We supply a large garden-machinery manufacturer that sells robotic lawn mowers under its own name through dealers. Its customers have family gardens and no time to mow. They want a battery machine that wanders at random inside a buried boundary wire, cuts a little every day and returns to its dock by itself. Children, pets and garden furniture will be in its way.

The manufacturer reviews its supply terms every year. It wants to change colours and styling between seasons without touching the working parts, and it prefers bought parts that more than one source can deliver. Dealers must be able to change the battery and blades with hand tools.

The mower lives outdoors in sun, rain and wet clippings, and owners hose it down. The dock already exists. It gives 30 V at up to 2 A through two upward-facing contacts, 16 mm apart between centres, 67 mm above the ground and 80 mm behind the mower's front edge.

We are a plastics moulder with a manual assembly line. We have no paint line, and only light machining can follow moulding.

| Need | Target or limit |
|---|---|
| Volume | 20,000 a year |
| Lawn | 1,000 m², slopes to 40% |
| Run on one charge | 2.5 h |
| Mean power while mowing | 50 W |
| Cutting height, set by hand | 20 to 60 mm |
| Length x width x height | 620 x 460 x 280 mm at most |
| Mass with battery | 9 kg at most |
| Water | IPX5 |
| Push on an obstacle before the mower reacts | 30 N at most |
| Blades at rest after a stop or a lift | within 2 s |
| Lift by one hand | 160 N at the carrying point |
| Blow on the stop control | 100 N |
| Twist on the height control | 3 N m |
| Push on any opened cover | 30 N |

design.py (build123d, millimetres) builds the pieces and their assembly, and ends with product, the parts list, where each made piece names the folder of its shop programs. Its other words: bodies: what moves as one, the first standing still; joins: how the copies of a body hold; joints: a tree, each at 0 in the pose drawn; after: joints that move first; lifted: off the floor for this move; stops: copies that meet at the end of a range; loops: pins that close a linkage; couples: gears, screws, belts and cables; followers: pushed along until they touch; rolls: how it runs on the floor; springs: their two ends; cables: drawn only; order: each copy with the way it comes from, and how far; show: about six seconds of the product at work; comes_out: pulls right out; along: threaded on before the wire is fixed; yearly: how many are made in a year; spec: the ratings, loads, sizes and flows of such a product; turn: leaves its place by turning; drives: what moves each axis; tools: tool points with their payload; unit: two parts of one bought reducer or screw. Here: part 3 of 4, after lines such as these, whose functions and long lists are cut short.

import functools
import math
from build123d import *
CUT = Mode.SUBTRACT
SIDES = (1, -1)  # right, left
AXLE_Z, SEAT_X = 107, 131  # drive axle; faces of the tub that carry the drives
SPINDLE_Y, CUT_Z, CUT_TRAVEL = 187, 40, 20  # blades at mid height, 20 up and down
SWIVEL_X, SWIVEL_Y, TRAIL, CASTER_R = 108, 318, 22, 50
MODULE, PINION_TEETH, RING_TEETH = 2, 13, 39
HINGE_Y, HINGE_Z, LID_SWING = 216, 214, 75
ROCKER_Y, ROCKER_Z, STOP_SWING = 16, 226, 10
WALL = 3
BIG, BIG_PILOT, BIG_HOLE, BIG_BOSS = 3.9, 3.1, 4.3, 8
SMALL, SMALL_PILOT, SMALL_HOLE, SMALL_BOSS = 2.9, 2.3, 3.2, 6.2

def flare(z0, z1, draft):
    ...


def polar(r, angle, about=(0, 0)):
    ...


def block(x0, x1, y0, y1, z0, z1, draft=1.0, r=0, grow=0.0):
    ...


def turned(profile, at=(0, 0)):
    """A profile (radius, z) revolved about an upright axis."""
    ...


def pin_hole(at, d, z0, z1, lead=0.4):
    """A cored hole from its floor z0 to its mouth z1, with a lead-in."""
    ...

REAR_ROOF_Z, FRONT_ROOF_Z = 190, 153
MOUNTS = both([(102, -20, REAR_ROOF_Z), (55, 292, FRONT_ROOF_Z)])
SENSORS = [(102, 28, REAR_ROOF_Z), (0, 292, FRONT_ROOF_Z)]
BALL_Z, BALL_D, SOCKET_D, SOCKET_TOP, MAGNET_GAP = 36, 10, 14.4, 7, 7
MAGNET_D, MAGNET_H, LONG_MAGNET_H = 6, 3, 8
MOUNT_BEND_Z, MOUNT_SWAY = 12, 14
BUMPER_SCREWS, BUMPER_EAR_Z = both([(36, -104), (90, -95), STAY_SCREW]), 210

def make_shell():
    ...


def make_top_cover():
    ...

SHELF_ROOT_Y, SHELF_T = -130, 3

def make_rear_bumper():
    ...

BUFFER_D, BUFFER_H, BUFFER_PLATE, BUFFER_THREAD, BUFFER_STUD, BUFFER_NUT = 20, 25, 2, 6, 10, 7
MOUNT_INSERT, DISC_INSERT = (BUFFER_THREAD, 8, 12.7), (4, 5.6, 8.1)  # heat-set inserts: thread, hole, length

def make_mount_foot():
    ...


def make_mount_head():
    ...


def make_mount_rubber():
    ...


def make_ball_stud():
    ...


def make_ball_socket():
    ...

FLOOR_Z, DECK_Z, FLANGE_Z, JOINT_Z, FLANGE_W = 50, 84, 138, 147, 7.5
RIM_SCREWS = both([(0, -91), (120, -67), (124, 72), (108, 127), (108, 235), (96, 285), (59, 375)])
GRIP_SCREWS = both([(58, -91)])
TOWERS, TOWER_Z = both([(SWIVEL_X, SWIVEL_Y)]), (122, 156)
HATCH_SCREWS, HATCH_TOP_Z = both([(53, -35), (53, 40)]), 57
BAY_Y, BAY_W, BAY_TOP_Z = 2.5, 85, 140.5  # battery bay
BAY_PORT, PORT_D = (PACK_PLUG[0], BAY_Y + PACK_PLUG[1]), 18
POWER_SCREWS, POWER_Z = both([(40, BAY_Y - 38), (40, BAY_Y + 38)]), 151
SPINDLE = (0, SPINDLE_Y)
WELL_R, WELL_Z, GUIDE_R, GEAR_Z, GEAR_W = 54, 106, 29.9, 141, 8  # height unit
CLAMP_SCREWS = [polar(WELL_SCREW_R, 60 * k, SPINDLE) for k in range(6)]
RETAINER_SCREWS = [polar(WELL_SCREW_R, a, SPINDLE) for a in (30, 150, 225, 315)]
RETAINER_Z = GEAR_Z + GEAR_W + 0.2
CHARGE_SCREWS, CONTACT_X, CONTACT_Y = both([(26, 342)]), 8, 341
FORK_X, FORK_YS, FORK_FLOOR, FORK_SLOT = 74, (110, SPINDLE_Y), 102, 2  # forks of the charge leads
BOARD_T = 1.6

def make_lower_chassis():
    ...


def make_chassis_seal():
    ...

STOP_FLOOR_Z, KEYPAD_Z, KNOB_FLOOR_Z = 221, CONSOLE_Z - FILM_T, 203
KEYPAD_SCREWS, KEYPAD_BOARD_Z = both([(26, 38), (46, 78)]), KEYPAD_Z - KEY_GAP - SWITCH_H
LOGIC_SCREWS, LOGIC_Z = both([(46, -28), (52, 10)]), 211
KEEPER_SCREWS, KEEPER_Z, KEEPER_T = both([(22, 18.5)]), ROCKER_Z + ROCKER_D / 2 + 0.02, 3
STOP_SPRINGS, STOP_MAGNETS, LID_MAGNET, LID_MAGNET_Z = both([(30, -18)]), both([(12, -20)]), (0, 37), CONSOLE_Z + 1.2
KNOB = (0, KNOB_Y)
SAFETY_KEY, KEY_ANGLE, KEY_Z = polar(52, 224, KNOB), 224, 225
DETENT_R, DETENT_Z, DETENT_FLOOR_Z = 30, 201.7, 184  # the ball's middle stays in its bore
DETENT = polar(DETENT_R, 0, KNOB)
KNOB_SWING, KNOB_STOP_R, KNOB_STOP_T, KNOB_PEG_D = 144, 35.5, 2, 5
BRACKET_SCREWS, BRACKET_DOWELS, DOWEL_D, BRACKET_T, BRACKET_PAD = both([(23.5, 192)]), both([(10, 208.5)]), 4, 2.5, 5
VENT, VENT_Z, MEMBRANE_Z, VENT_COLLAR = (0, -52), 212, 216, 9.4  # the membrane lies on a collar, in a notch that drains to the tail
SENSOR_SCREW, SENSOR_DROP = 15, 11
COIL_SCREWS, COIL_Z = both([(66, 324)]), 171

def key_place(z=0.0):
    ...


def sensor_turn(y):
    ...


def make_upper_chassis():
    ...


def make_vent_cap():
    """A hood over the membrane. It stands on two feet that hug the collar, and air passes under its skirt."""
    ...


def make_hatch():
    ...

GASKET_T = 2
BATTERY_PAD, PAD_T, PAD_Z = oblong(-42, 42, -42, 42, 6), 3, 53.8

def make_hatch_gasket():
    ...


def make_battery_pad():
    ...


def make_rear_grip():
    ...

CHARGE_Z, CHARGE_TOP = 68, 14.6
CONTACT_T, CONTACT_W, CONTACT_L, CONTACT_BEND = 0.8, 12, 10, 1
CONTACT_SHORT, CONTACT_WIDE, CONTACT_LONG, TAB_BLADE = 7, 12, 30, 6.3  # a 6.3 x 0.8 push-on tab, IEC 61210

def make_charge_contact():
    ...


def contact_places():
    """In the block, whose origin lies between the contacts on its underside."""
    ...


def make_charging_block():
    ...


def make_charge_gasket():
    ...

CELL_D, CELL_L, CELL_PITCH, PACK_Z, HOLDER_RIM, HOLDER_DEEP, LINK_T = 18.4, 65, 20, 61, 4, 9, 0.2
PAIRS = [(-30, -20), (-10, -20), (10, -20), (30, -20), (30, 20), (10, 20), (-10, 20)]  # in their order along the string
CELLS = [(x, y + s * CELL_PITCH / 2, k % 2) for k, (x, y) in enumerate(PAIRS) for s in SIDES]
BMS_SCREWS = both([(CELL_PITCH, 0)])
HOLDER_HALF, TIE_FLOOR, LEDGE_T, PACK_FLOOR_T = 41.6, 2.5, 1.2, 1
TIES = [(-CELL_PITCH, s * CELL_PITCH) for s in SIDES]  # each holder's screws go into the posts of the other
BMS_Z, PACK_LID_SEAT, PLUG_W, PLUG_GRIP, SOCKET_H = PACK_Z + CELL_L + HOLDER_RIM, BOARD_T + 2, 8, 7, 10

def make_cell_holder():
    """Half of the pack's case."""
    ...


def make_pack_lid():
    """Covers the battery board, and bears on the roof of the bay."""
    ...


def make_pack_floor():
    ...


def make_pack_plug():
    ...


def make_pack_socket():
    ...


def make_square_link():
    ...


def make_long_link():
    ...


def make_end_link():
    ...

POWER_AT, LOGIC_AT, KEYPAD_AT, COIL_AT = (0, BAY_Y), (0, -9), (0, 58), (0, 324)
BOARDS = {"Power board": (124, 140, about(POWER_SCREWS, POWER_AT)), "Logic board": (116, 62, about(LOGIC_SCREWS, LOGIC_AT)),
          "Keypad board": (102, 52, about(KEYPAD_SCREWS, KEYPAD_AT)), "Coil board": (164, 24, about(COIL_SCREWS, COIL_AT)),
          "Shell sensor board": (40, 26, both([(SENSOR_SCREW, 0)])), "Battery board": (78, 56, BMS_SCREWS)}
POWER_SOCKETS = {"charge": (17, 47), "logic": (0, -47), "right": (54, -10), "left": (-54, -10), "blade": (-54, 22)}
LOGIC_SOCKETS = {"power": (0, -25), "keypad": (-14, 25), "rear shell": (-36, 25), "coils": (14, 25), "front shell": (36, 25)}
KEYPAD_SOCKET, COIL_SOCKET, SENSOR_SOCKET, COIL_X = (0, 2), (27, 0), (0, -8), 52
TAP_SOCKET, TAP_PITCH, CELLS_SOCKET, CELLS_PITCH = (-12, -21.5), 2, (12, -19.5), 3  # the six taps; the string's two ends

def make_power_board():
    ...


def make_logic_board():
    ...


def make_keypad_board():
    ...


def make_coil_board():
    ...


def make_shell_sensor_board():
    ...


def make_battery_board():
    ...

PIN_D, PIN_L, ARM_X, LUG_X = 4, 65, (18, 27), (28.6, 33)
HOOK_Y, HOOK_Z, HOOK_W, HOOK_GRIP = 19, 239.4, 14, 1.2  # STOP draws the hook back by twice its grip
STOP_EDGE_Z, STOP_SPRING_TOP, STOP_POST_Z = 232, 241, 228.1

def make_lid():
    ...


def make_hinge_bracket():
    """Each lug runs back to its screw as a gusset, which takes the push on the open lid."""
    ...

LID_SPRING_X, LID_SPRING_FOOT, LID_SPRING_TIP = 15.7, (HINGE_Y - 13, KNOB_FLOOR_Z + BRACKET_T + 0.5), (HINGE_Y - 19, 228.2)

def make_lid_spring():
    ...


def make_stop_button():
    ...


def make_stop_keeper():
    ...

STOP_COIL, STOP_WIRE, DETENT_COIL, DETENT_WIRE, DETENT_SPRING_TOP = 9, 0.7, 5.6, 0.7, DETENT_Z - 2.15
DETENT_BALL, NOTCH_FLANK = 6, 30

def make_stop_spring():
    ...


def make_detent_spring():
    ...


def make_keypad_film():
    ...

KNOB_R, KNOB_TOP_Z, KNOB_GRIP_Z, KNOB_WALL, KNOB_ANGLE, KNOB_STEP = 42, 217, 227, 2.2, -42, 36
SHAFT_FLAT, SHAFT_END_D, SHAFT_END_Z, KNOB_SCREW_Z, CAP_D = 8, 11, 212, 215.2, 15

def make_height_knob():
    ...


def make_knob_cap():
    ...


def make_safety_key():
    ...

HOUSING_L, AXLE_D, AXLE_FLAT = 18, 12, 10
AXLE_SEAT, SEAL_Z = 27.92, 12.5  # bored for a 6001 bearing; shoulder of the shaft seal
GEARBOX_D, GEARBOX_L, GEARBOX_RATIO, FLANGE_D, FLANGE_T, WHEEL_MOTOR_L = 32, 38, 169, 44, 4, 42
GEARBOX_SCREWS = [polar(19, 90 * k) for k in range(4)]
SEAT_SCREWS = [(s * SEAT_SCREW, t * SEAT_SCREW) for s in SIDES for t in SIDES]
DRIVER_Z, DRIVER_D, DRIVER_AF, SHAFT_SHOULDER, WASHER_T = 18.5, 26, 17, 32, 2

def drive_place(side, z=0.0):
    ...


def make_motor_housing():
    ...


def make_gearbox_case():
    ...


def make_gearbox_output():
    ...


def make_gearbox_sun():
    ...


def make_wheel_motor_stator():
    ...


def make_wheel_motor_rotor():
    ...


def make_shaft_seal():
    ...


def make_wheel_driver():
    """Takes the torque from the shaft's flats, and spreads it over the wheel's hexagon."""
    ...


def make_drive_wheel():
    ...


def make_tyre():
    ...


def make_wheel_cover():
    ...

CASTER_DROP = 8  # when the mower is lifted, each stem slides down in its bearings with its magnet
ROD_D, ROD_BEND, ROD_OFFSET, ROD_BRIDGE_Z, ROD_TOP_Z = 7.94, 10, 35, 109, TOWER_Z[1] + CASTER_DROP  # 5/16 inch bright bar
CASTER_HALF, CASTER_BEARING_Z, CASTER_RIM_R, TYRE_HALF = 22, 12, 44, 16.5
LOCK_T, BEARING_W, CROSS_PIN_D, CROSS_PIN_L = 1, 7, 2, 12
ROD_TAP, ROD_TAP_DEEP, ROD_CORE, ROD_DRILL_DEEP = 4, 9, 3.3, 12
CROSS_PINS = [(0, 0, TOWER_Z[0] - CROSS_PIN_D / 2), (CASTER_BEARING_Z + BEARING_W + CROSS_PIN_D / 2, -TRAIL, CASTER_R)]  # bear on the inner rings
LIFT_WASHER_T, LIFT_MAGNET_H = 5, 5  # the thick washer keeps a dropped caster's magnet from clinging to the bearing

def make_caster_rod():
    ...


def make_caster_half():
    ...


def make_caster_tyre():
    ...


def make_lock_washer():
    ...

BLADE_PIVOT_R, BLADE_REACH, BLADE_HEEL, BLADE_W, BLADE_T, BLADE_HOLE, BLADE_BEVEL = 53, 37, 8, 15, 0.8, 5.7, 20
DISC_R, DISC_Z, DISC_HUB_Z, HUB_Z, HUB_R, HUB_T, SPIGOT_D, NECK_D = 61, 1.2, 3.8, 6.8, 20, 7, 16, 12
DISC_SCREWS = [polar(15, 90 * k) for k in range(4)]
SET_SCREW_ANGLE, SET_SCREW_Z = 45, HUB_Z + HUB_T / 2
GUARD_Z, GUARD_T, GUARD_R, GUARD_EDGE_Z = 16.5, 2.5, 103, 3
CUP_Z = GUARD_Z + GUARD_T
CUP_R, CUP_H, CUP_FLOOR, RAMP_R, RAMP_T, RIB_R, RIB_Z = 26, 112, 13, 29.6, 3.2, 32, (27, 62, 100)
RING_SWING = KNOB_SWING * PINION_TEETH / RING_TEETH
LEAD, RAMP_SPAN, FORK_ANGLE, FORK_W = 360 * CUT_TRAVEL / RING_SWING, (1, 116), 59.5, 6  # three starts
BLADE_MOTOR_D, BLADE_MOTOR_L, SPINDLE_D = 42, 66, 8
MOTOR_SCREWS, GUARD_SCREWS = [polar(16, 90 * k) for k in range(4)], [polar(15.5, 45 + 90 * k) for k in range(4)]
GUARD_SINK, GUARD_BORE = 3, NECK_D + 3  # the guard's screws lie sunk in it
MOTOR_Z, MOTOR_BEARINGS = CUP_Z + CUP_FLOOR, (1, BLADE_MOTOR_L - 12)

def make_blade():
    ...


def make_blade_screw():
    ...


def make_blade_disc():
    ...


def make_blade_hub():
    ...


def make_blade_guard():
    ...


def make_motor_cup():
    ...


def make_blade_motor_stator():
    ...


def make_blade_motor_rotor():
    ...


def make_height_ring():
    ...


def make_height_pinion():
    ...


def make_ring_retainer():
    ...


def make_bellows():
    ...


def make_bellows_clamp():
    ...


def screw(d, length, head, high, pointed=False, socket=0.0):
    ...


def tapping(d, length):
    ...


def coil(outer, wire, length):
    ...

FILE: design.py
def ring(outer, inner, high):
    return coil(outer, (outer - inner) / 2, high)


def o_ring(bore, cord):
    with BuildPart() as part:
        Torus((bore + cord) / 2, cord / 2)
    return part.part


def rod(d, length, edge=0.2):
    with BuildPart() as part:
        add(turned([(0, 0), (d / 2 - edge, 0), (d / 2, edge), (d / 2, length - edge), (d / 2 - edge, length), (0, length)]))
    return part.part


def make_cell():
    with BuildPart() as cell:
        add(turned([(0, 0), (8.8, 0), (CELL_D / 2, 0.5), (CELL_D / 2, CELL_L - 0.5), (8.8, CELL_L), (6, CELL_L), (6, CELL_L - 1), (3.3, CELL_L - 1), (3.3, CELL_L), (0, CELL_L)]))  # flat top, with an insulating ring on its shoulder
    return cell.part


def make_receptacle():
    with BuildPart() as sleeve:
        add([block(-3.7, 3.7, -0.8, 1.6, -7.5, 0.5, 0, 0.5), pin_hole((0, 0), 3.6, 0, 9, 0)])
        add(block(-TAB_BLADE / 2, TAB_BLADE / 2, 0.02 - CONTACT_T / 2, CONTACT_T / 2 - 0.02, -8, 0, 0), mode=CUT)
    return sleeve.part


def make_wheel_nut():
    with BuildPart() as nut:
        with BuildSketch():
            RegularPolygon(6.5, 6, major_radius=False)
        extrude(amount=6.8)
        add(turned([(0, 6.8), (6.1, 6.8), (5.2, 9.2), (0, 9.2)]))
        Hole(4)
    return nut.part


def make_set_screw():
    with BuildPart() as part:
        add(turned([(0, -12), (1.5, -12), (2, -11.5), (2, 0), (0, 0)]))
        with BuildSketch():
            RegularPolygon(1, 6, major_radius=False)
        extrude(amount=-2.3, mode=CUT)
    return part.part


def insert(thread, hole, length):
    """Drawn to its hole: the crests of its knurl, 0.7 larger, melt into the plastic"""
    r, taper = hole / 2 + 0.03, flare(0, length, 0.55) / 2
    with BuildPart() as part:
        add(turned([(thread / 2, -length), (r - taper, -length), (r + taper, 0), (thread / 2, 0)]))
    return part.part


def make_ball():
    with BuildPart() as ball:
        Sphere(DETENT_BALL / 2)
    return ball.part


# ---------------------------------------------------------------- places
def at(place, z, turn=0):
    return Location((place[0], place[1], z), (0, 0, turn))


def hung(place, z):
    """Upside down: a screw put in from below, a board with its parts downward."""
    return Location((place[0], place[1], z), (0, 180, 0))

def caster_place(tower, side, z=0.0):
    return Plane((tower[0] + side * z, tower[1] - TRAIL, CASTER_R), x_dir=(0, 1, 0), z_dir=(side, 0, 0)).location


def pack_place(x, y, top):
    return at((x, BAY_Y + y), PACK_Z + CELL_L if top else PACK_Z - LINK_T)


HOME, CUTTER, CHARGER = Location(), at(SPINDLE, CUT_Z), at((0, CONTACT_Y), CHARGE_Z)
AXLE_BEARING_W = 8
BLADES = [polar(BLADE_PIVOT_R, 90 * k) for k in range(4)]
CASTER_BEARINGS = [place for t in TOWERS for place in (at(t, TOWER_Z[0]), at(t, TOWER_Z[1] - BEARING_W), *(caster_place(t, s, CASTER_BEARING_Z) for s in SIDES))]
PIN_PLACES = [Location((t[0] + x, t[1] + y - CROSS_PIN_L / 2, z), (-90, 0, 0)) for t in TOWERS for x, y, z in CROSS_PINS]
SPINDLE_BEARINGS = [at(SPINDLE, CUT_Z + MOTOR_Z + z) for z in MOTOR_BEARINGS]
MOUNT_PLACES = [at(m, m[2]) for m in MOUNTS]
HOLDER_PLACES = [at((0, BAY_Y), PACK_Z), hung((0, BAY_Y), PACK_Z + CELL_L)]
SENSOR_PLACES = [at(s, s[2] - SENSOR_DROP, sensor_turn(s[1])) * Rotation(0, 180, 0) for s in SENSORS]
TAB_ENDS = [CHARGER * place * at((0, (CONTACT_L - CONTACT_T) / 2), CONTACT_LONG) for place in contact_places()]

if __name__ == "__main__":
    big, small = tapping(BIG, 13), tapping(SMALL, 9.5)
    outer_608, inner_608 = ring(22, 12.6, BEARING_W), ring(12.5, 8, BEARING_W)
    each = lambda places, piece: [place * piece for place in places]
    drives = [drive_place(s) for s in SIDES]
    assembly = Compound(children=[
        HOME * make_lower_chassis(),  # Lower chassis-1
        HOME * make_chassis_seal(),  # Chassis seal-1
        HOME * make_upper_chassis(),  # Upper chassis-1
        *each([at(p, JOINT_Z + WALL) for p in RIM_SCREWS], tapping(BIG, 16)),  # Rim screw
        HOME * make_rear_grip(),  # Rear grip-1
        *each([at(p, JOINT_Z + WALL) for p in GRIP_SCREWS], tapping(BIG, 25)),  # Grip screw
        HOME * make_hatch(),  # Hatch-1
        at((0, 0), HATCH_TOP_Z - GASKET_T) * make_hatch_gasket(),  # Hatch gasket-1
        *each([hung(p, FLOOR_Z + 3.8) for p in HATCH_SCREWS], big),  # Hatch screw
        CHARGER * make_charging_block(),  # Charging block-1
        *each([CHARGER * place for place in contact_places()], make_charge_contact()),  # Charge contact
        *each(TAB_ENDS, make_receptacle()),  # Receptacle
        at((0, 0), DECK_Z - GASKET_T) * make_charge_gasket(),  # Charge gasket-1
        *each([hung(p, DECK_Z - 4) for p in CHARGE_SCREWS], big),  # Block screw
        at(VENT, VENT_Z) * make_vent_cap(),  # Vent cap-1
        at(VENT, MEMBRANE_Z) * rod(9, 0.3, 0.05),  # Vent membrane-1
        at((0, BAY_Y), PAD_Z) * make_battery_pad(),  # Battery pad-1
        *each(HOLDER_PLACES, make_cell_holder()),  # Cell holder
        *each([h * hung(p, CELL_L / 2 - TIE_FLOOR) for h in HOLDER_PLACES for p in TIES], small),  # Holder screw
        *each([hung((x, BAY_Y + y), PACK_Z + CELL_L) if down else at((x, BAY_Y + y), PACK_Z) for x, y, down in CELLS], make_cell()),  # Cell
        *each([pack_place((a[0] + b[0]) / 2, a[1], k % 2 == 0) for k, (a, b) in enumerate(zip(PAIRS, PAIRS[1:])) if a[1] == b[1]], make_square_link()),  # Square link
        pack_place(PAIRS[3][0], 0, False) * make_long_link(),  # Long link-1
        *each([pack_place(*PAIRS[0], False), pack_place(*PAIRS[-1], True)], make_end_link()),  # End link
        at((0, BAY_Y), BMS_Z) * make_battery_board(),  # Battery board-1
        at(BAY_PORT, BMS_Z + BOARD_T) * make_pack_plug(),  # Pack plug-1
        at((0, BAY_Y), BMS_Z) * make_pack_lid(),  # Pack lid-1
        *each([at((x, BAY_Y + y), BMS_Z + PACK_LID_SEAT) for x, y in BMS_SCREWS], tapping(SMALL, 13)),  # Battery board screw
        at((0, BAY_Y), PACK_Z - HOLDER_RIM - PACK_FLOOR_T) * make_pack_floor(),  # Pack floor-1
        *each([hung((x, BAY_Y + y), PACK_Z - HOLDER_RIM - PACK_FLOOR_T) for x, y in BMS_SCREWS], small),  # Pack floor screw
        hung(BAY_PORT, POWER_Z) * make_pack_socket(),  # Pack socket-1
        at(POWER_AT, POWER_Z) * make_power_board(),  # Power board-1
        *each([at(p, POWER_Z + BOARD_T) for p in POWER_SCREWS], small),  # Power board screw
        hung(COIL_AT, COIL_Z) * make_coil_board(),  # Coil board-1
        *each([hung(p, COIL_Z - BOARD_T) for p in COIL_SCREWS], small),  # Coil board screw
        hung(LOGIC_AT, LOGIC_Z) * make_logic_board(),  # Logic board-1
        *each([hung(p, LOGIC_Z - BOARD_T) for p in LOGIC_SCREWS], small),  # Logic board screw
        at(KEYPAD_AT, KEYPAD_BOARD_Z - BOARD_T) * make_keypad_board(),  # Keypad board-1
        *each([hung(p, KEYPAD_BOARD_Z - BOARD_T) for p in KEYPAD_SCREWS], small),  # Keypad board screw
        *each(SENSOR_PLACES, make_shell_sensor_board()),  # Shell sensor board
        *each([place * at((s * SENSOR_SCREW, 0), BOARD_T) for place in SENSOR_PLACES for s in SIDES], small),  # Sensor board screw
        at((0, 0), KEYPAD_Z) * make_keypad_film(),  # Keypad film-1
        HOME * make_lid(),  # Lid-1
        HOME * make_hinge_bracket(),  # Hinge bracket-1
        Location((-PIN_L / 2, HINGE_Y, HINGE_Z), (0, 90, 0)) * rod(PIN_D, PIN_L, 0.4),  # Hinge pin-1
        HOME * make_lid_spring(),  # Lid spring-1
        *each([at(p, KNOB_FLOOR_Z + BRACKET_PAD) for p in BRACKET_SCREWS], big),  # Bracket screw
        HOME * make_stop_button(),  # Stop button-1
        HOME * make_stop_keeper(),  # Stop keeper-1
        *each([at(p, KEEPER_Z + KEEPER_T) for p in KEEPER_SCREWS], small),  # Keeper screw
        *each([at(p, STOP_FLOOR_Z) for p in STOP_SPRINGS], make_stop_spring()),  # Stop spring
        key_place(KEY_Z) * make_safety_key(),  # Safety key-1
        *each([at(p, STOP_POST_Z + 0.3) for p in STOP_MAGNETS], rod(MAGNET_D, LONG_MAGNET_H)),  # Stop magnet
        at(LID_MAGNET, LID_MAGNET_Z + 0.3) * rod(MAGNET_D, MAGNET_H),  # Lid magnet-1
        key_place(KEY_Z - 12) * rod(MAGNET_D, LONG_MAGNET_H),  # Key magnet-1
        at(KNOB, 0) * make_height_knob(),  # Height knob-1
        at(KNOB, KNOB_GRIP_Z) * make_knob_cap(),  # Knob cap-1
        at(KNOB, KNOB_SCREW_Z) * big,  # Knob screw-1
        at(KNOB, KNOB_FLOOR_Z - 1.25) * o_ring(15.6, 2),  # Knob seal-1
        at(DETENT, DETENT_Z) * make_ball(),  # Detent ball-1
        at(DETENT, DETENT_FLOOR_Z) * make_detent_spring(),  # Detent spring-1
        at(KNOB, 0) * make_height_pinion(),  # Height pinion-1
        at(SPINDLE, 0) * make_height_ring(),  # Height ring-1
        at(SPINDLE, 0) * make_ring_retainer(),  # Ring retainer-1
        *each([at(p, RETAINER_Z + WALL) for p in RETAINER_SCREWS], big),  # Retainer screw
        at(SPINDLE, CUT_Z + CUP_Z) * make_motor_cup(),  # Motor cup-1
        at(SPINDLE, CUT_Z + MOTOR_Z - 0.575) * o_ring(36, 1.5),  # Motor seal-1
        at(SPINDLE, CUT_Z + MOTOR_Z) * make_blade_motor_stator(),  # Blade motor stator-1
        at(SPINDLE, CUT_Z + MOTOR_Z) * make_blade_motor_rotor(),  # Blade motor rotor-1
        *each(SPINDLE_BEARINGS, outer_608),  # Spindle bearing outer
        *each(SPINDLE_BEARINGS, inner_608),  # Spindle bearing inner
        *each([CUTTER * hung(p, MOTOR_Z - WALL) for p in MOTOR_SCREWS], screw(3, 8, 5.6, 2.4)),  # Motor screw
        at(SPINDLE, 0) * make_bellows(),  # Bellows-1
        at(SPINDLE, 0) * make_bellows_clamp(),  # Bellows clamp-1
        *each([hung(p, WELL_Z - 3.8) for p in CLAMP_SCREWS], tapping(SMALL, 13)),  # Clamp screw
        CUTTER * make_blade_guard(),  # Blade guard-1
        *each([CUTTER * hung(p, GUARD_Z + GUARD_SINK) for p in GUARD_SCREWS], small),  # Guard screw
        CUTTER * make_blade_hub(),  # Blade hub-1
        CUTTER * Plane((*polar(SPINDLE_D / 2 - 0.7 + 12, SET_SCREW_ANGLE), SET_SCREW_Z), z_dir=(*polar(1, SET_SCREW_ANGLE), 0)).location * make_set_screw(),  # Set screw-1
        CUTTER * make_blade_disc(),  # Blade disc-1
        *each([CUTTER * hung(p, DISC_HUB_Z) for p in DISC_SCREWS], screw(4, 10, 7.6, 2.2, socket=2.5)),  # Disc screw
        *each([CUTTER * hung(p, DISC_Z) for p in BLADES], insert(*DISC_INSERT)),  # Disc insert
        *each([CUTTER * at(p, 0, 90 * k) for k, p in enumerate(BLADES)], make_blade()),  # Blade
        *each([CUTTER * hung(p, DISC_Z) for p in BLADES], make_blade_screw()),  # Blade screw
        *each(drives, make_motor_housing()),  # Motor housing
        *each([d * at((0, 0), -0.8) for d in drives], o_ring(49, 2)),  # Housing seal
        *each([d * at(p, WALL) for d in drives for p in SEAT_SCREWS], big),  # Housing screw
        *each(drives, make_gearbox_case()),  # Gearbox case
        *each(drives, make_gearbox_output()),  # Gearbox output
        *each(drives, make_gearbox_sun()),  # Gearbox sun
        *each(drives, make_wheel_motor_stator()),  # Wheel motor stator
        *each(drives, make_wheel_motor_rotor()),  # Wheel motor rotor
        *each([d * hung(p, -FLANGE_T) for d in drives for p in GEARBOX_SCREWS], tapping(SMALL, 13)),  # Gearbox screw
        *each([drive_place(s, WALL) for s in SIDES], ring(28, 17.2, AXLE_BEARING_W)),  # Axle bearing outer
        *each([drive_place(s, WALL) for s in SIDES], ring(17.1, AXLE_D, AXLE_BEARING_W)),  # Axle bearing inner
        *each([drive_place(s, SEAL_Z) for s in SIDES], make_shaft_seal()),  # Shaft seal
        *each(drives, make_wheel_driver()),  # Wheel driver
        *each(drives, make_drive_wheel()),  # Drive wheel
        *each(drives, make_tyre()),  # Tyre
        *each([drive_place(s, SHAFT_SHOULDER) for s in SIDES], ring(24, 8.4, WASHER_T)),  # Wheel washer
        *each([drive_place(s, SHAFT_SHOULDER + WASHER_T) for s in SIDES], make_wheel_nut()),  # Wheel nut
        *each(drives, make_wheel_cover()),  # Wheel cover
        *each([at(t, 0) for t in TOWERS], make_caster_rod()),  # Caster rod
        *each([caster_place(t, s) for t in TOWERS for s in SIDES], make_caster_half()),  # Caster half
        *each([caster_place(t, 1) for t in TOWERS], make_caster_tyre()),  # Caster tyre
        *each(CASTER_BEARINGS, outer_608),  # Caster bearing outer
        *each(CASTER_BEARINGS, inner_608),  # Caster bearing inner
        *each([at(t, TOWER_Z[0] + BEARING_W) for t in TOWERS], ring(12, 8.2, TOWER_Z[1] - TOWER_Z[0] - 2 * BEARING_W)),  # Caster spacer
        *each([caster_place(t, -1, CASTER_BEARING_Z + BEARING_W) for t in TOWERS], make_lock_washer()),  # Lock washer
        *each(PIN_PLACES, rod(CROSS_PIN_D, CROSS_PIN_L)),  # Cross pin
        *each([at(t, ROD_TOP_Z) for t in TOWERS], ring(12, 4.3, LIFT_WASHER_T)),  # Lift washer
        *each([at(t, ROD_TOP_Z + LIFT_WASHER_T) for t in TOWERS], ring(20, 4.2, LIFT_MAGNET_H)),  # Lift magnet
        *each([at(t, ROD_TOP_Z + LIFT_WASHER_T + LIFT_MAGNET_H) for t in TOWERS], screw(ROD_TAP, 16, 7.6, 2.2, socket=2.5)),  # Lift screw
        *each(MOUNT_PLACES, insert(*MOUNT_INSERT)),  # Mount insert
        *each(MOUNT_PLACES, make_mount_foot()),  # Mount foot
        *each(MOUNT_PLACES, make_mount_rubber()),  # Mount rubber
        *each(MOUNT_PLACES, make_mount_head()),  # Mount head
        *each(MOUNT_PLACES, make_ball_stud()),  # Ball stud
        *each([m * at((0, 0), BALL_Z) for m in MOUNT_PLACES], make_ball_socket()),  # Ball socket
        HOME * make_shell(),  # Shell-1
        *each([at(s, s[2] + MAGNET_GAP) for s in SENSORS], ring(15, 6, MAGNET_H)),  # Shell magnet
        *each([hung(s, s[2] + MAGNET_GAP) for s in SENSORS], tapping(5.5, 16)),  # Magnet screw
        HOME * make_top_cover(),  # Top cover-1
        HOME * make_rear_bumper(),  # Rear bumper-1
        *each([hung(p, BUMPER_EAR_Z - SHELF_T + flare(SHELF_ROOT_Y, p[1] - BIG, 0.6)) for p in BUMPER_SCREWS], big),  # Bumper screw
    ])


def n(piece, *numbers):
    return [f"{piece}-{k}" for k in numbers]


def all_of(piece, count):
    return n(piece, *range(1, count + 1))


def made(name, material, finish, **more):
    return {name: {"folder": name.lower().replace(" ", "_"), "material": material, "finish": finish, **more}}


def bought(what, *names, **more):
    return {name: {"bought": what, **more} for name in names}


def put(copies, way=None, travel=30, **more):
    return {"put": [copies] if isinstance(copies, str) else copies, **({"from": list(way), "travel": travel} if way else {}), **more}


def group(name, *steps):
    return {"group": name, "steps": list(steps)}


def hinge(name, on, moves, place, axis, **more):
    return {"name": name, "type": "hinge", "on": on, "moves": moves, "at": list(place), "axis": list(axis), **more}


def tapped(d, pitch, start, end, male=False):
    return {"male": male, "d": d, "pitch": pitch, "from": list(start), "to": list(end)}


UP, DOWN, ACROSS = (0, 0, 1), (0, 0, -1), (1, 0, 0)
HANDS = [(1, "right", 1), (2, "left", -1)]  # number of the copy, name, side
GREY, DARK, BLACK, YELLOW, RUBBER = "#7b7d82 plastic", "#46474c plastic", "#242527 plastic", "#f7ac0a plastic", "black rubber"
GEARBOX = "planetary gearbox 32 mm, 3 stages, 169:1, 4.5 N m"
WHEEL_MOTOR = "brushless motor 32 mm 24 V 15 W 5800 rpm with Hall sensors"
BLADE_MOTOR = "brushless motor 42 mm 24 V 45 W 3000 rpm with Hall sensors"
BUFFER = "rubber buffer 20 x 25, 55 Shore A, M6 stud and M6 tapped hole"
PACK_CONNECTOR = "blind-mate board-to-board connector, 2 x 2 ways at 3.0 mm, 8 A"


def drive_steps(k, hand, s):
    out, back, four = (s, 0, 0), (-s, 0, 0), range(4 * k - 3, 4 * k + 1)
    return [group(f"{hand} gearmotor", put([f"{part}-{k}" for part in ("Gearbox case", "Gearbox output", "Gearbox sun")]), put([f"Wheel motor stator-{k}", f"Wheel motor rotor-{k}"], back, 15)),
            group(f"{hand} drive", put(f"Motor housing-{k}"), put([f"Axle bearing outer-{k}", f"Axle bearing inner-{k}"], out), put(f"@{hand} gearmotor", back, 55),
                  put(n("Gearbox screw", *four), back, 20), put(f"Shaft seal-{k}", out, 40), put(f"Housing seal-{k}", back, 90)),
            put(f"@{hand} drive", out, 95), put(n("Housing screw", *four), out)]


def wheel_steps(k, hand, s):
    out = (s, 0, 0)
    return [group(f"{hand} tyred wheel", put(f"Drive wheel-{k}"), put(f"Tyre-{k}", out, 35)), put(f"Wheel driver-{k}", out), put(f"@{hand} tyred wheel", out),
            put(f"Wheel washer-{k}", out), put(f"Wheel nut-{k}", out), put(f"Wheel cover-{k}", out)]


def caster_steps(k, hand, s):
    bearing, left = lambda i: [f"Caster bearing {r}-{4 * k - 4 + i}" for r in ("outer", "inner")], (-1, 0, 0)
    return [group(f"{hand} caster wheel", put(f"Caster half-{2 * k - 1}"), put(f"Caster tyre-{k}", left), put(f"Caster half-{2 * k}", left), put(bearing(3), ACROSS, 15), put(bearing(4), left, 15)),
            group(f"{hand} caster", put(f"Caster rod-{k}"), put(n("Cross pin", 2 * k - 1, 2 * k), (0, 1, 0), 15), put(f"@{hand} caster wheel", left, 50), put(f"Lock washer-{k}", left, 10)),
            put(bearing(1), DOWN, 15), put(f"@{hand} caster", DOWN, 50), put(f"Caster spacer-{k}", UP, 40), put(bearing(2), UP, 20),
            put(f"Lift washer-{k}", UP, 10), put(f"Lift magnet-{k}", UP, 10), put(f"Lift screw-{k}", UP, 20)]


def lead(d, colour, *points, start=UP, end=DOWN):
    """A cable through points (x, y, z) of the chassis, or (x, y, z, body)."""
    places = [Vector(*p[:3]) for p in points]
    ways = [Vector(start), *((b - a).normalized() + (c - b).normalized() for a, b, c in zip(places, places[1:], places[2:])), Vector(end)]
    return {"d": d, "finish": f"{colour} plastic", "through": [[p[3] if p[3:] else "chassis", list(p[:3]), list(way.normalized())] for p, way in zip(points, ways)]}


def on_power(name, high, dx=0):
    return POWER_AT[0] + POWER_SOCKETS[name][0] + dx, POWER_AT[1] + POWER_SOCKETS[name][1], POWER_Z + BOARD_T + high


def on_logic(name):
    return LOGIC_AT[0] - LOGIC_SOCKETS[name][0], LOGIC_AT[1] + LOGIC_SOCKETS[name][1], LOGIC_Z - BOARD_T - PH_HIGH


def on_sensor(k):
    return tuple((SENSOR_PLACES[k] * at(SENSOR_SOCKET, BOARD_T + PH_HIGH)).position)


def tap_lead(k, *start):
    """From a link, k pairs along the string, under the battery board and round its edge into a plug. Those from the lower links rise through an empty socket."""
    heavy, z = k in (0, len(PAIRS)), PACK_Z + CELL_L + 2.3
    x, y = (CELLS_SOCKET[0] + ((k > 0) - 0.5) * CELLS_PITCH, CELLS_SOCKET[1] - 9) if heavy else (TAP_SOCKET[0] + (k - 3.5) * TAP_PITCH, TAP_SOCKET[1] - 6)
    u, v = -33 + k, 10 + (k % 4 - 1) * 2
    way = [(*p, z) for p in start] if k % 2 else [*((*p, PACK_Z - 2.3) for p in start), (u, v, PACK_Z + 8), (u, v, z - 10), (u + 2, v - 10, z), ((u + x) / 2, -13, z)]
    points = [(p[0], BAY_Y + p[1], p[2]) for p in (*way, (x, -28, z), (x, -36, z + 3), (x, y, BMS_Z + BOARD_T + 2.4))]
    return lead(2.2 if heavy else 1.2, ("red" if k else "black") if heavy else "white", *points, start=Vector(points[1]) - Vector(points[0]), end=(0, 1, 0))


PH_HIGH, VH_HIGH, MICRO_FIT_HIGH, VH_PITCH = 6, 10, 10, 3.96
FORK_RUN = (FORK_YS[1] + 12, FORK_YS[1], FORK_YS[0] + 12, FORK_YS[0], FORK_YS[0] - 8)
KEYPAD_PLUG = (KEYPAD_AT[0] + KEYPAD_SOCKET[0], KEYPAD_AT[1] + KEYPAD_SOCKET[1], KEYPAD_BOARD_Z - BOARD_T - PH_HIGH)
COIL_PLUG = (COIL_AT[0] - COIL_SOCKET[0], COIL_AT[1] + COIL_SOCKET[1], COIL_Z - BOARD_T - PH_HIGH)
# Rails
#   battery  25.2 V, 5 Ah, through the blind-mate plug and an 8 A fuse on the power board. The battery board has its own controller and
#            switches the plus lead, so the ground and the data line are never cut. Off is those switches open and the board asleep;
#            the power key or the dock wakes it by the WAKE line, also after a trip.
#   charge   30 V, limited to 2 A by the dock's supply, through a 3 A fuse, a diode and a switch that the power board opens at 29.2 V
#   motors   the battery rail behind a switch that is on only while both STOP latches and the safety key agree
#   5 V      step-down on the power board, 0.5 A, fed by the battery or by the dock alone: the motors' Hall sensors and the 3.3 V regulators
#   3.3 V    one regulator on the power board and one on the logic board, 0.15 A each
# Loads and inputs
#   wheel motors  0.8 A, 1.3 A peak; blade motor 2.2 A, 4.5 A peak: each has a 5 A three-phase bridge and a controller on the
#                 power board, and one 8-core lead for its phases and Hall sensors
#   brakes        a relay for each motor drops out with the motor switch and shorts the windings, with no supply; the blades stop within 1 s
#   STOP          two channels on the logic board, each with its own magnet, Hall sensor, window and latch: 5 mT at rest, run between
#                 2.7 and 8 only. An open lid clears both latches; they and the key's sensor reach the motor switch by the 8-core link
#   keypad board with the sensors of key and lid, two shell sensors (bump), and the coil board with the boundary coils and a lift
#                 sensor for each caster: one lead each to the logic board, all within the upper chassis
cables = [
    *(lead(4, "black", (s * 68, 0, AXLE_Z + GEARBOX_D / 2), (s * 84, -3, 163), (s * 69, -5, 179), on_power(hand, MICRO_FIT_HIGH)) for k, hand, s in HANDS),
    lead(4, "black", (8, SPINDLE_Y + 10, CUT_Z + MOTOR_Z + BLADE_MOTOR_L, "cutter"), (-10, SPINDLE_Y - 14, CUT_Z + CUP_Z + CUP_H - 1, "cutter"), (-48, 140, 178), (-62, 92, 164), (-59, 48, 179), on_power("blade", MICRO_FIT_HIGH)),
    *(lead(2.2, colour, tuple((place * at((0, 0), 9)).position), (22 + 2 * s, 326, 118), (42 + 2 * s, 272, 116), (69, 232, 109 + s), *((FORK_X, y, FORK_FLOOR + 2.4 + 1.2 * s) for y in FORK_RUN),
           (72 + s, 88, 111 + s), (62 + 2 * s, 80, 130), (44 + 2 * s, 80, 164), (23 + 2 * s, 66, 177), on_power("charge", VH_HIGH, s * VH_PITCH / 2))
      for s, colour, place in zip(SIDES, ("black", "red"), TAB_ENDS)),
    # The pack's harness is welded to the links by crimped nickel tabs, and ends in two plugs
    tap_lead(0, (-30, -12), (-32, 0)), tap_lead(2, (-10, -10), (-27, -7), (-30, 2)), tap_lead(4, (30, 8), (-10, 7), (-21, 8)), tap_lead(6, (-10, 14), (-19, 13)),
    tap_lead(1, (-20, -12)), tap_lead(3, (10, -10), (-8, -17)), tap_lead(5, (10, 10), (-6, -10)), tap_lead(7, (-10, 14), (9, -8)),
    lead(3.5, "grey", on_power("logic", PH_HIGH), (18, -50, 176), (52, -52, 176), (66, -36, 176), (50, -20, 176), (18, -28, 180), on_logic("power"), end=UP),  # slack to lift the upper chassis
    lead(3.5, "grey", KEYPAD_PLUG, (7, 38, 180), on_logic("keypad"), start=DOWN, end=UP),
    lead(3.5, "grey", on_sensor(0), (86, 26, 156), (54, 19, 176), on_logic("rear shell"), start=DOWN, end=UP),
    lead(3.5, "grey", on_sensor(1), (-16, 270, 120), (-52, 244, 140), (-74, 200, 174), (-74, 100, 178), (-44, 44, 182), on_logic("front shell"), start=DOWN, end=UP),
    lead(3.5, "grey", COIL_PLUG, (-30, 312, 132), (-42, 272, 130), (-62, 244, 142), (-81, 200, 172), (-81, 100, 172), (-50, 62, 186), (-20, 38, 183), on_logic("coils"), start=DOWN, end=UP),
]

product = {
    "name": "Robotic lawn mower",  # without its dock and boundary wire
    "yearly": 20000,
    "pieces": {
        **made("Shell", "PP", GREY), **made("Top cover", "ASA", YELLOW), **made("Rear bumper", "ASA", GREY),
        **made("Lower chassis", "PP-GF30", DARK), **made("Upper chassis", "ASA", BLACK), **made("Hatch", "ASA", DARK), **made("Rear grip", "PA6-GF30", DARK),
        **made("Hatch gasket", "foam", "black foam"), **made("Charge gasket", "foam", "black foam"), **made("Battery pad", "foam", "black foam"),
        **made("Charging block", "PA6-GF30", DARK), **made("Charge contact", "brass C260", "gold"), **made("Vent cap", "ASA", GREY),
        **made("Cell holder", "PC-ABS V0", BLACK), **made("Pack lid", "PC-ABS V0", BLACK), **made("Pack floor", "PC V0", BLACK),
        **made("Square link", "steel DC01", "nickel"), **made("Long link", "steel DC01", "nickel"), **made("End link", "steel DC01", "nickel"),
        **{name: made(name, "FR4", "green")[name] for name in BOARDS},
        **made("Keypad film", "PET", "#55565a plastic", flexible=True), **made("Lid", "ASA", DARK), **made("Hinge bracket", "PA6-GF30", BLACK),
        **made("Stop button", "ASA", "#e0122f plastic"), **made("Stop keeper", "PA6-GF30", DARK), **made("Stop spring", "stainless steel 304", "stainless steel"),
        **made("Safety key", "ASA", YELLOW), **made("Height knob", "PA6-GF30", DARK), **made("Knob cap", "TPE", DARK), **made("Detent spring", "stainless steel 304", "stainless steel"),
        **made("Height pinion", "PA6", "white plastic"), **made("Height ring", "acetal (POM)", "white plastic"), **made("Ring retainer", "PA6-GF30", BLACK), **made("Motor cup", "PA6-GF30", BLACK),
        **made("Bellows", "rubber EPDM", RUBBER), **made("Bellows clamp", "PA6-GF30", BLACK), **made("Blade guard", "PP", DARK), **made("Blade disc", "PA6-GF30", DARK),
        **made("Blade hub", "aluminium 6061-T6", "aluminium", threads=[tapped(4, 0.7, (*p, HUB_Z), (*p, HUB_Z + HUB_T)) for p in DISC_SCREWS]
               + [tapped(4, 0.7, (*polar(HUB_R, SET_SCREW_ANGLE), SET_SCREW_Z), (*polar(SPINDLE_D / 2, SET_SCREW_ANGLE), SET_SCREW_Z))]),
        **made("Blade", "stainless steel 420", "stainless steel"), **made("Blade screw", "stainless steel 304", "stainless steel", threads=[tapped(4, 0.7, (0, 0, -1.1), (0, 0, -6), True)]),
        **made("Motor housing", "PA6-GF30", DARK), **made("Wheel driver", "sintered stainless steel", "stainless steel"), **made("Drive wheel", "PP", BLACK), **made("Tyre", "TPE", RUBBER), **made("Wheel cover", "ASA", DARK),
        **made("Caster rod", "mild steel S235", "zinc steel", threads=[tapped(ROD_TAP, 0.7, (0, 0, ROD_TOP_Z), (0, 0, ROD_TOP_Z - ROD_TAP_DEEP))]),
        **made("Caster half", "PP", DARK), **made("Caster tyre", "rubber EPDM", RUBBER),
        **made("Ball socket", "rubber EPDM", RUBBER),
        **bought(BUFFER, "Mount foot", material="steel", finish="zinc steel", grams=7, threads=[tapped(BUFFER_THREAD, 1, (0, 0, 0), (0, 0, -BUFFER_STUD), True)]),
        **bought(BUFFER, "Mount rubber", material="rubber CR", finish=RUBBER, grams=8),
        **bought(BUFFER, "Mount head", material="steel", finish="zinc steel", grams=6, threads=[tapped(BUFFER_THREAD, 1, (0, 0, BUFFER_H), (0, 0, BUFFER_H - BUFFER_NUT))]),
        **bought("ball stud DIN 71803 C10, M6 x 6", "Ball stud", material="stainless steel 304", finish="stainless steel", grams=8, threads=[tapped(BUFFER_THREAD, 1, (0, 0, BUFFER_H), (0, 0, BUFFER_H - BUFFER_THREAD), True)]),
        **{name: {"bought": f"brass heat-set insert M{d} x {length}, knurl {hole + 0.7:.1f}, for a hole of {hole}", "material": "brass C360", "finish": "brass", "grams": grams, "threads": [tapped(d, pitch, (0, 0, 0), (0, 0, -length))]}
           for name, (d, hole, length), pitch, grams in (("Mount insert", MOUNT_INSERT, 1, 3), ("Disc insert", DISC_INSERT, 0.7, 1))},
        **bought(f"{PACK_CONNECTOR}, plug", "Pack plug", material="PA6-GF30 V0", finish=BLACK, grams=2), **bought(f"{PACK_CONNECTOR}, socket", "Pack socket", material="PA6-GF30 V0", finish=BLACK, grams=2),
        **bought("TAPPING 3.9x13", "Hatch screw", "Block screw", "Knob screw", "Retainer screw", "Housing screw", "Bumper screw", finish="stainless steel"),
        **bought("TAPPING 3.9x16", "Rim screw", finish="stainless steel"), **bought("TAPPING 3.9x25", "Grip screw", finish="stainless steel"),
        **bought("TAPPING 2.9x9.5", "Power board screw", "Coil board screw", "Logic board screw", "Keypad board screw", "Sensor board screw", "Holder screw", "Pack floor screw", "Keeper screw", "Guard screw", finish="stainless steel"),
        **bought("TAPPING 3.9x13", "Bracket screw", material="stainless steel 304", finish="black paint"), **bought("TAPPING 5.5x16", "Magnet screw", finish="stainless steel"),
        **bought("TAPPING 2.9x13", "Clamp screw", "Gearbox screw", "Battery board screw", finish="stainless steel"),

        # The motor, disc, set, blade and lift screws, the buffers and the ball studs carry a dry thread-locking patch
        **bought("ISO7045 M3x8", "Motor screw", finish="stainless steel"), **bought("ISO7380 M4x10", "Disc screw", finish="stainless steel"), **bought("ISO4026 M4x12", "Set screw", finish="stainless steel"),
        **bought("ISO7380 M4x16", "Lift screw", finish="stainless steel"), **bought("ISO7040 M8", "Wheel nut"),
        **bought(f"spacer washer 4.3 x 12 x {LIFT_WASHER_T}", "Lift washer", material="stainless steel 304", finish="stainless steel", grams=3.9),
        **bought("ring magnet NdFeB 20 x 4.2 x 5, epoxy coated", "Lift magnet", material="steel", finish="black paint", grams=11),
        **bought("spring pin ISO 8752, 2 x 12", "Cross pin", material="stainless spring steel 301", finish="stainless steel", grams=0.2),
        **bought("large washer ISO 7093, 8.4 x 24 x 2", "Wheel washer", material="stainless steel 304", finish="stainless steel", grams=6.3),
        **bought("spacer sleeve 8.2 x 12 x 20", "Caster spacer", material="aluminium 6061-T6", finish="aluminium", grams=3.3),
        **bought(f"hinge pin {PIN_D} x {PIN_L}, knurled at one end", "Hinge pin", material="stainless steel 304", finish="stainless steel", grams=6.4),
        **{f"{place} bearing {ring}": {"bought": f"sealed ball bearing {size}-2RS", "material": "steel", "finish": "steel", "grams": grams}
           for place, size, rings in (("Caster", 608, (8.5, 3.5)), ("Axle", 6001, (15, 6))) for ring, grams in zip(("outer", "inner"), rings)},
        **bought("ORING 49x2", "Housing seal"), **bought("ORING 15.6x2", "Knob seal"), **bought("ORING 36x1.5", "Motor seal"), **bought("MAGNET 6x3", "Lid magnet"),
        **bought("MAGNET 6x8", "Key magnet", "Stop magnet"),  # STOP's go in south pole down; the other way up, the mower will not start
        **bought("ring magnet NdFeB 15 x 6 x 3, nickel plated", "Shell magnet", material="steel", finish="chrome", grams=3.4), **bought("BALL 6", "Detent ball", material="stainless steel 420", finish="stainless steel"),
        **bought("lithium-ion cell 18650, 3.6 V 2.5 Ah", "Cell", material="steel", finish="#2f7f5f paint", grams=45),
        **bought("push-on receptacle 6.3 x 0.8, tinned brass", "Receptacle", material="brass C260", finish="zinc steel", grams=1),
        **bought("EPDM foam strip 5 x 5 mm, butt bonded", "Chassis seal", material="foam", finish="black foam", grams=12),
        **bought("self-adhesive vent 9 mm, membrane on a polyester carrier", "Vent membrane", material="PET", finish="white plastic", grams=0.1),
        **bought("radial shaft seal 12x30x5 NBR", "Shaft seal", material="rubber NBR", finish=RUBBER, grams=4),
        **bought("push-on lock washer 8 mm (Starlock clip)", "Lock washer", material="stainless spring steel 301", finish="stainless steel", grams=0.5),
        **bought("double torsion spring 1 x 7 mm, 2 x 10 turns, wound up 100 degrees as fitted", "Lid spring", material="stainless spring steel 301", finish="stainless steel", grams=2.5, flexible=True),
        # The planets, windings and Hall sensors inside the bought units are not drawn
        **bought(GEARBOX, "Gearbox case", material="steel", finish="steel", grams=115),
        **bought(GEARBOX, "Gearbox output", material="steel", finish="steel", grams=85, threads=[tapped(8, 1.25, (0, 0, SHAFT_SHOULDER), (0, 0, 45), True)]),
        **bought(GEARBOX, "Gearbox sun", material="steel", finish="steel", grams=1.2),
        **bought(WHEEL_MOTOR, "Wheel motor stator", material="steel", finish="zinc steel", grams=115), **bought(WHEEL_MOTOR, "Wheel motor rotor", material="steel", finish="steel", grams=35),
        **bought(BLADE_MOTOR, "Blade motor stator", material="steel", finish="zinc steel", grams=300, threads=[tapped(3, 0.5, (*p, 0), (*p, 7)) for p in MOTOR_SCREWS]),
        **bought(BLADE_MOTOR, "Blade motor rotor", material="steel", finish="steel", grams=110),
        **bought(BLADE_MOTOR, "Spindle bearing outer", material="steel", finish="steel", grams=8), **bought(BLADE_MOTOR, "Spindle bearing inner", material="steel", finish="steel", grams=3),
    },
    "bodies": {
        "chassis": ["Lower chassis-1"],
        **{f"{hand} wheel": [f"{part}-{k}" for part in ("Gearbox output", "Axle bearing inner", "Wheel driver", "Drive wheel", "Tyre", "Wheel washer", "Wheel nut", "Wheel cover")] for k, hand, s in HANDS},
        **{f"{hand} rotor": [f"Wheel motor rotor-{k}", f"Gearbox sun-{k}"] for k, hand, s in HANDS},
        **{f"{hand} swivel": [f"Caster spacer-{k}", *n("Caster bearing inner", 4 * k - 3, 4 * k - 2)] for k, hand, s in HANDS},
        **{f"{hand} caster": [*(f"{part}-{k}" for part in ("Caster rod", "Lock washer", "Lift washer", "Lift magnet", "Lift screw")), *n("Cross pin", 2 * k - 1, 2 * k), *n("Caster bearing inner", 4 * k - 1, 4 * k)] for k, hand, s in HANDS},
        **{f"{hand} caster wheel": [f"Caster tyre-{k}", *n("Caster half", 2 * k - 1, 2 * k), *n("Caster bearing outer", 4 * k - 1, 4 * k)] for k, hand, s in HANDS},
        # The bellows is clamped to the cup below and to the chassis above, and stretches between them
        "cutter": ["Motor cup-1", "Motor seal-1", "Bellows-1", "Blade motor stator-1", "Blade guard-1", *all_of("Spindle bearing outer", 2), *all_of("Motor screw", 4), *all_of("Guard screw", 4)],
        "spindle": ["Blade motor rotor-1", "Blade hub-1", "Set screw-1", "Blade disc-1", *all_of("Spindle bearing inner", 2), *all_of("Disc screw", 4), *all_of("Disc insert", 4), *all_of("Blade screw", 4)],
        **{f"blade {k}": [f"Blade-{k}"] for k in range(1, 5)},
        "ring": ["Height ring-1"], "knob": ["Height pinion-1", "Height knob-1", "Knob screw-1", "Knob cap-1"], "detent": ["Detent ball-1"],
        "lid": ["Lid-1", "Lid magnet-1"], "stop": ["Stop button-1", *all_of("Stop magnet", 2)], "key": ["Safety key-1", "Key magnet-1"],
        **{f"stud {k}": [f"Ball stud-{k}", f"Mount head-{k}"] for k in range(1, 5)},
        "shell": ["Shell-1", "Top cover-1", "Rear bumper-1", *all_of("Bumper screw", len(BUMPER_SCREWS)), *all_of("Ball socket", 4), *all_of("Shell magnet", 2), *all_of("Magnet screw", 2)],
    },
    "joins": [
        ["Top cover-1", "Shell-1", "snap"], *([c, "Shell-1", "press"] for c in all_of("Ball socket", 4)),
        # The buffers come vulcanised to their plates
        *([f"Mount rubber-{k}", f"Mount {part}-{k}", "glue"] for k in range(1, 5) for part in ("foot", "head")),
        ["Pack plug-1", "Battery board-1", "solder"], ["Pack socket-1", "Power board-1", "solder"],
        *([c, "Charging block-1", "overmould"] for c in all_of("Charge contact", 2)), *([f"Receptacle-{k}", f"Charge contact-{k}", "press"] for k in (1, 2)),
        # Pad, gasket, membrane and film are self-adhesive
        ["Battery pad-1", "Hatch-1", "glue"], ["Hatch gasket-1", "Hatch-1", "glue"], ["Vent cap-1", "Upper chassis-1", "glue"], ["Vent membrane-1", "Upper chassis-1", "glue"], ["Keypad film-1", "Upper chassis-1", "glue"],
        ["Hinge pin-1", "Hinge bracket-1", "press"], *([c, "Stop button-1", "glue"] for c in all_of("Stop magnet", 2)), ["Lid magnet-1", "Lid-1", "glue"],
        ["Key magnet-1", "Safety key-1", "glue"], ["Knob cap-1", "Height knob-1", "press"],
        # Spot welds, whose short pulse leaves the strip's nickel whole
        *([link, f"Cell-{2 * pair + i}", "weld"] for link, pairs in (*zip(all_of("Square link", 5), ((0, 1), (1, 2), (2, 3), (4, 5), (5, 6))), ("Long link-1", (3, 4)), ("End link-1", (0,)), ("End link-2", (6,))) for pair in pairs for i in (1, 2)),
        *([f"Spindle bearing outer-{k}", "Blade motor stator-1", "press"] for k in (1, 2)), *([f"Spindle bearing inner-{k}", "Blade motor rotor-1", "press"] for k in (1, 2)),
        *([c, "Blade disc-1", "press"] for c in all_of("Disc insert", 4)), *([c, "Upper chassis-1", "press"] for c in all_of("Mount insert", 4)),  # knurled, and sunk in hot
        # The gearmotor is bought whole, with its motor screwed to the gearbox and the sun bonded on
        *([f"{a}-{k}", f"{b}-{k}", how] for k in (1, 2) for a, b, how in (
            ("Wheel motor stator", "Gearbox case", "weld"), ("Gearbox sun", "Wheel motor rotor", "glue"), ("Axle bearing outer", "Motor housing", "press"), ("Axle bearing inner", "Gearbox output", "press"),
            ("Shaft seal", "Motor housing", "press"), ("Tyre", "Drive wheel", "overmould"), ("Wheel cover", "Drive wheel", "snap"))),
        # The halves are welded ultrasonically, on a ridge that melts away and is not drawn, and the tyre is stretched on
        *([f"Caster half-{2 * k - 1}", f"Caster half-{2 * k}", "weld"] for k in (1, 2)), *([f"Caster tyre-{k}", f"Caster half-{2 * k}", "press"] for k in (1, 2)),
        *([f"Caster bearing outer-{4 * k - 4 + i}", seat, "press"] for k in (1, 2) for i, seat in enumerate(["Lower chassis-1"] * 2 + n("Caster half", 2 * k - 1, 2 * k), 1)),
        *([f"Lock washer-{k}", f"Caster rod-{k}", "clamp"] for k in (1, 2)), *([f"Cross pin-{2 * k - i}", f"Caster rod-{k}", "press"] for k in (1, 2) for i in (0, 1)),
    ],
    "joints": [
        *(hinge(f"{hand} wheel", "chassis", f"{hand} wheel", (s * (SEAT_X + 7), 0, AXLE_Z), (-1, 0, 0)) for k, hand, s in HANDS),
        *(hinge(f"{hand} rotor", "chassis", f"{hand} rotor", (s * (SEAT_X - GEARBOX_L - 20), 0, AXLE_Z), (-1, 0, 0)) for k, hand, s in HANDS),
        *(hinge(f"{hand} swivel", "chassis", f"{hand} swivel", (s * SWIVEL_X, SWIVEL_Y, FLANGE_Z), UP) for k, hand, s in HANDS),
        *({"name": f"{hand} caster drop", "type": "slide", "on": f"{hand} swivel", "moves": f"{hand} caster", "at": [s * SWIVEL_X, SWIVEL_Y, FLANGE_Z], "axis": UP, "range": [-CASTER_DROP, 0], "lifted": True} for k, hand, s in HANDS),
        *(hinge(f"{hand} caster wheel", f"{hand} caster", f"{hand} caster wheel", (s * SWIVEL_X, SWIVEL_Y - TRAIL, CASTER_R), (-1, 0, 0)) for k, hand, s in HANDS),
        hinge("height knob", "chassis", "knob", (*KNOB, KNOB_FLOOR_Z - 5), UP, range=[-KNOB_SWING, KNOB_SWING], after={"stop": STOP_SWING, "lid": LID_SWING}, holds_by=["Detent ball-1", "Height knob-1"]),
        hinge("height ring", "chassis", "ring", (*SPINDLE, GEAR_Z + GEAR_W), UP, range=[-RING_SWING, RING_SWING]),
        {"name": "cutting height", "type": "slide", "on": "chassis", "moves": "cutter", "at": [*SPINDLE, WELL_Z + 17], "axis": UP, "range": [-CUT_TRAVEL, CUT_TRAVEL]},
        {"name": "detent", "type": "slide", "on": "chassis", "moves": "detent", "at": [*DETENT, DETENT_Z], "axis": UP, "range": [-1.1, 0]},
        hinge("spindle", "cutter", "spindle", (*SPINDLE, CUT_Z + MOTOR_Z + 30), UP),
        *(hinge(f"blade {k}", "spindle", f"blade {k}", (x, SPINDLE_Y + y, CUT_Z + BLADE_T / 2), UP) for k, (x, y) in enumerate(BLADES, 1)),
        hinge("stop", "chassis", "stop", (0, ROCKER_Y, ROCKER_Z), ACROSS, range=[0, STOP_SWING]),
        hinge("lid", "chassis", "lid", (0, HINGE_Y, HINGE_Z), (-1, 0, 0), range=[0, LID_SWING], after={"stop": STOP_SWING}),
        {"name": "safety key", "type": "slide", "on": "chassis", "moves": "key", "at": [*SAFETY_KEY, KEY_Z - 6], "axis": UP, "range": [0, 20], "comes_out": True, "after": {"stop": STOP_SWING, "lid": LID_SWING}},
        # The mounts bend every way, so the shell also floats as far sideways and turns a little; only fore and aft is jointed
        *(hinge(f"shell mount {k}", "chassis", f"stud {k}", (x, y, z + MOUNT_BEND_Z), ACROSS, range=[-MOUNT_SWAY, MOUNT_SWAY], flexes=f"Mount rubber-{k}") for k, (x, y, z) in enumerate(MOUNTS, 1)),
        {"name": "shell float", "type": "ball", "on": "stud 1", "moves": "shell", "at": [*MOUNTS[0][:2], REAR_ROOF_Z + BALL_Z], "axis": UP, "range": {"tilt": [-MOUNT_SWAY, MOUNT_SWAY], "lean": [-MOUNT_SWAY, MOUNT_SWAY], "turn": [-2, 2]}},
    ],
    "loops": [{"between": ["shell", f"stud {k}"], "type": "ball", "at": [x, y, z + BALL_Z], "axis": UP} for k, (x, y, z) in enumerate(MOUNTS[1:], 2)],
    "couples": [
        *({"follows": f"{hand} rotor", "drive": f"{hand} wheel", "ratio": GEARBOX_RATIO, "between": [f"Gearbox sun-{k}", f"Gearbox output-{k}"], "unit": True} for k, hand, s in HANDS),
        {"follows": "height ring", "drive": "height knob", "ratio": -PINION_TEETH / RING_TEETH, "between": ["Height ring-1", "Height pinion-1"]},
        {"follows": "cutting height", "drive": "height ring", "ratio": -LEAD / 360, "between": ["Motor cup-1", "Height ring-1"], "starts": 3},
    ],
    "followers": [{"joint": "detent", "between": ["Detent ball-1", "Height knob-1"], "toward": 1}],
    "stops": [*({"joint": "height knob", "at": s * KNOB_SWING, "between": ["Height knob-1", "Upper chassis-1"]} for s in SIDES),
              {"joint": "stop", "at": STOP_SWING, "between": ["Stop button-1", "Upper chassis-1"]}, {"joint": "lid", "at": LID_SWING, "between": ["Lid-1", "Hinge bracket-1"]},
              *({"joint": "shell mount 1", "at": s * MOUNT_SWAY, "between": ["Shell-1", "Upper chassis-1"]} for s in SIDES),
              *({"joint": f"{hand} caster drop", "at": end, "between": pair} for k, hand, s in HANDS
                for end, pair in ((0, [f"Cross pin-{2 * k - 1}", f"Caster bearing inner-{4 * k - 3}"]), (-CASTER_DROP, [f"Lift washer-{k}", f"Caster bearing inner-{4 * k - 2}"])))],
    "springs": [  # the bellows is a seal that stretches, and carries no load
        *({"copy": f"Stop spring-{k}", "from": ["chassis", [*p, STOP_FLOOR_Z]], "to": ["stop", [*p, STOP_SPRING_TOP]]} for k, p in enumerate(STOP_SPRINGS, 1)),
        *({"copy": f"Mount rubber-{k}", "from": ["chassis", [x, y, z + BUFFER_PLATE]], "to": [f"stud {k}", [x, y, z + BUFFER_H - BUFFER_PLATE]]} for k, (x, y, z) in enumerate(MOUNTS, 1)),
        {"copy": "Detent spring-1", "from": ["chassis", [*DETENT, DETENT_FLOOR_Z]], "to": ["detent", [*DETENT, DETENT_SPRING_TOP]]},
        {"copy": "Bellows-1", "from": ["chassis", [*SPINDLE, WELL_Z]], "to": ["cutter", [*SPINDLE, CUT_Z + CUP_Z]]},
        {"copy": "Lid spring-1", "from": ["chassis", [0, *LID_SPRING_FOOT]], "to": ["lid", [LID_SPRING_X, *LID_SPRING_TIP]]},
    ],
    # Wheel: 0.025 N m at the motor, 169:1, 70% efficient. Spindle: 45 W at 2,850 rpm.
    "drives": [*({"joint": f"{hand} wheel", "by": [f"Wheel motor stator-{k}", f"Wheel motor rotor-{k}"], "rated": 2.9, "peak": 4.5, "speed": 197} for k, hand, s in HANDS),
               {"joint": "spindle", "by": ["Blade motor stator-1", "Blade motor rotor-1"], "rated": 0.15, "peak": 0.3, "speed": 17100}],
    "tools": [{"on": "Blade disc-1", "at": [*SPINDLE, CUT_Z], "payload_kg": 0}],
    "rolls": {"along": [0, 1, 0], "wheels": [*([f"{hand} wheel", f"Tyre-{k}"] for k, hand, s in HANDS), *([f"{hand} caster wheel", f"Caster tyre-{k}"] for k, hand, s in HANDS)]},
    "cables": cables,  # each many-cored lead is one cable, which ends at its socket without the plug
    "order": [
        put("Lower chassis-1"),
        group("blade motor", put(["Blade motor stator-1", "Blade motor rotor-1", *all_of("Spindle bearing outer", 2), *all_of("Spindle bearing inner", 2)])),
        group("cutter", put("Motor cup-1"), put("Motor seal-1", UP, 110), put("@blade motor", UP, 130), put(all_of("Motor screw", 4), DOWN), put("Height ring-1", UP, 35, lead=LEAD, at=[*SPINDLE, GEAR_Z])),
        put("@cutter", UP, 110), put("Ring retainer-1", UP), put(all_of("Retainer screw", 4), UP),
        put("Bellows-1", DOWN, 60), put("Bellows clamp-1", DOWN, 60), put(all_of("Clamp screw", 6), DOWN),
        *(step for hand in HANDS for step in drive_steps(*hand) + caster_steps(*hand)),
        # The contacts are laid in the mould, and the block is shot round them, as each tyre is round its wheel
        group("charging block", put(all_of("Charge contact", 2)), put("Charging block-1", DOWN), put("Charge gasket-1", UP)), put("@charging block", DOWN), put(all_of("Block screw", 2), DOWN), put(all_of("Receptacle", 2), UP, 15),
        group("power board", put("Power board-1"), put("Pack socket-1", DOWN, 10)), put("@power board", UP), put("Chassis seal-1", UP), put(all_of("Power board screw", 4), UP),
        group("stop", put("Stop button-1"), put(all_of("Stop magnet", 2), DOWN, 15)), group("key", put("Safety key-1"), put("Key magnet-1", DOWN, 10)), group("lid", put("Lid-1"), put("Lid magnet-1", DOWN, 10)),
        *(group(f"buffer {k}", put([f"Mount {part}-{k}" for part in ("foot", "rubber", "head")])) for k in range(1, 5)),
        group("top", put("Upper chassis-1"), put(all_of("Mount insert", 4), UP, 20), put(["Keypad board-1", "Coil board-1", "Height pinion-1", *all_of("Shell sensor board", 2)], DOWN, 90),
              put(all_of("Keypad board screw", 4) + all_of("Coil board screw", 2) + all_of("Sensor board screw", 4), DOWN), put("Logic board-1", DOWN, 70), put(all_of("Logic board screw", 4), DOWN),
              put(["Keypad film-1", "Vent membrane-1", "Knob seal-1", "Detent spring-1", "Hinge bracket-1", *all_of("Stop spring", 2)], UP, 40),
              put(["Detent ball-1", "Vent cap-1"], UP, 40), put("Height knob-1", UP, 40), put("Knob screw-1", UP), put("Knob cap-1", UP), put("@key", UP),
              put("@stop", UP), put("Stop keeper-1", UP), put(all_of("Keeper screw", 2), UP),
              put(all_of("Bracket screw", 2), UP), put("Lid spring-1", UP), put("@lid", path=[[0, HOOK_GRIP + 0.4, 0], [0, 0, 50]]), put("Hinge pin-1", ACROSS, 110),
              *(put(f"@buffer {k}", UP, 15) for k in range(1, 5)), put(all_of("Ball stud", 4), UP)),
        put("@top", UP, 60), put(all_of("Rim screw", len(RIM_SCREWS)), UP), put("Rear grip-1", (0, -1, 0), 40), put(all_of("Grip screw", 2), UP),
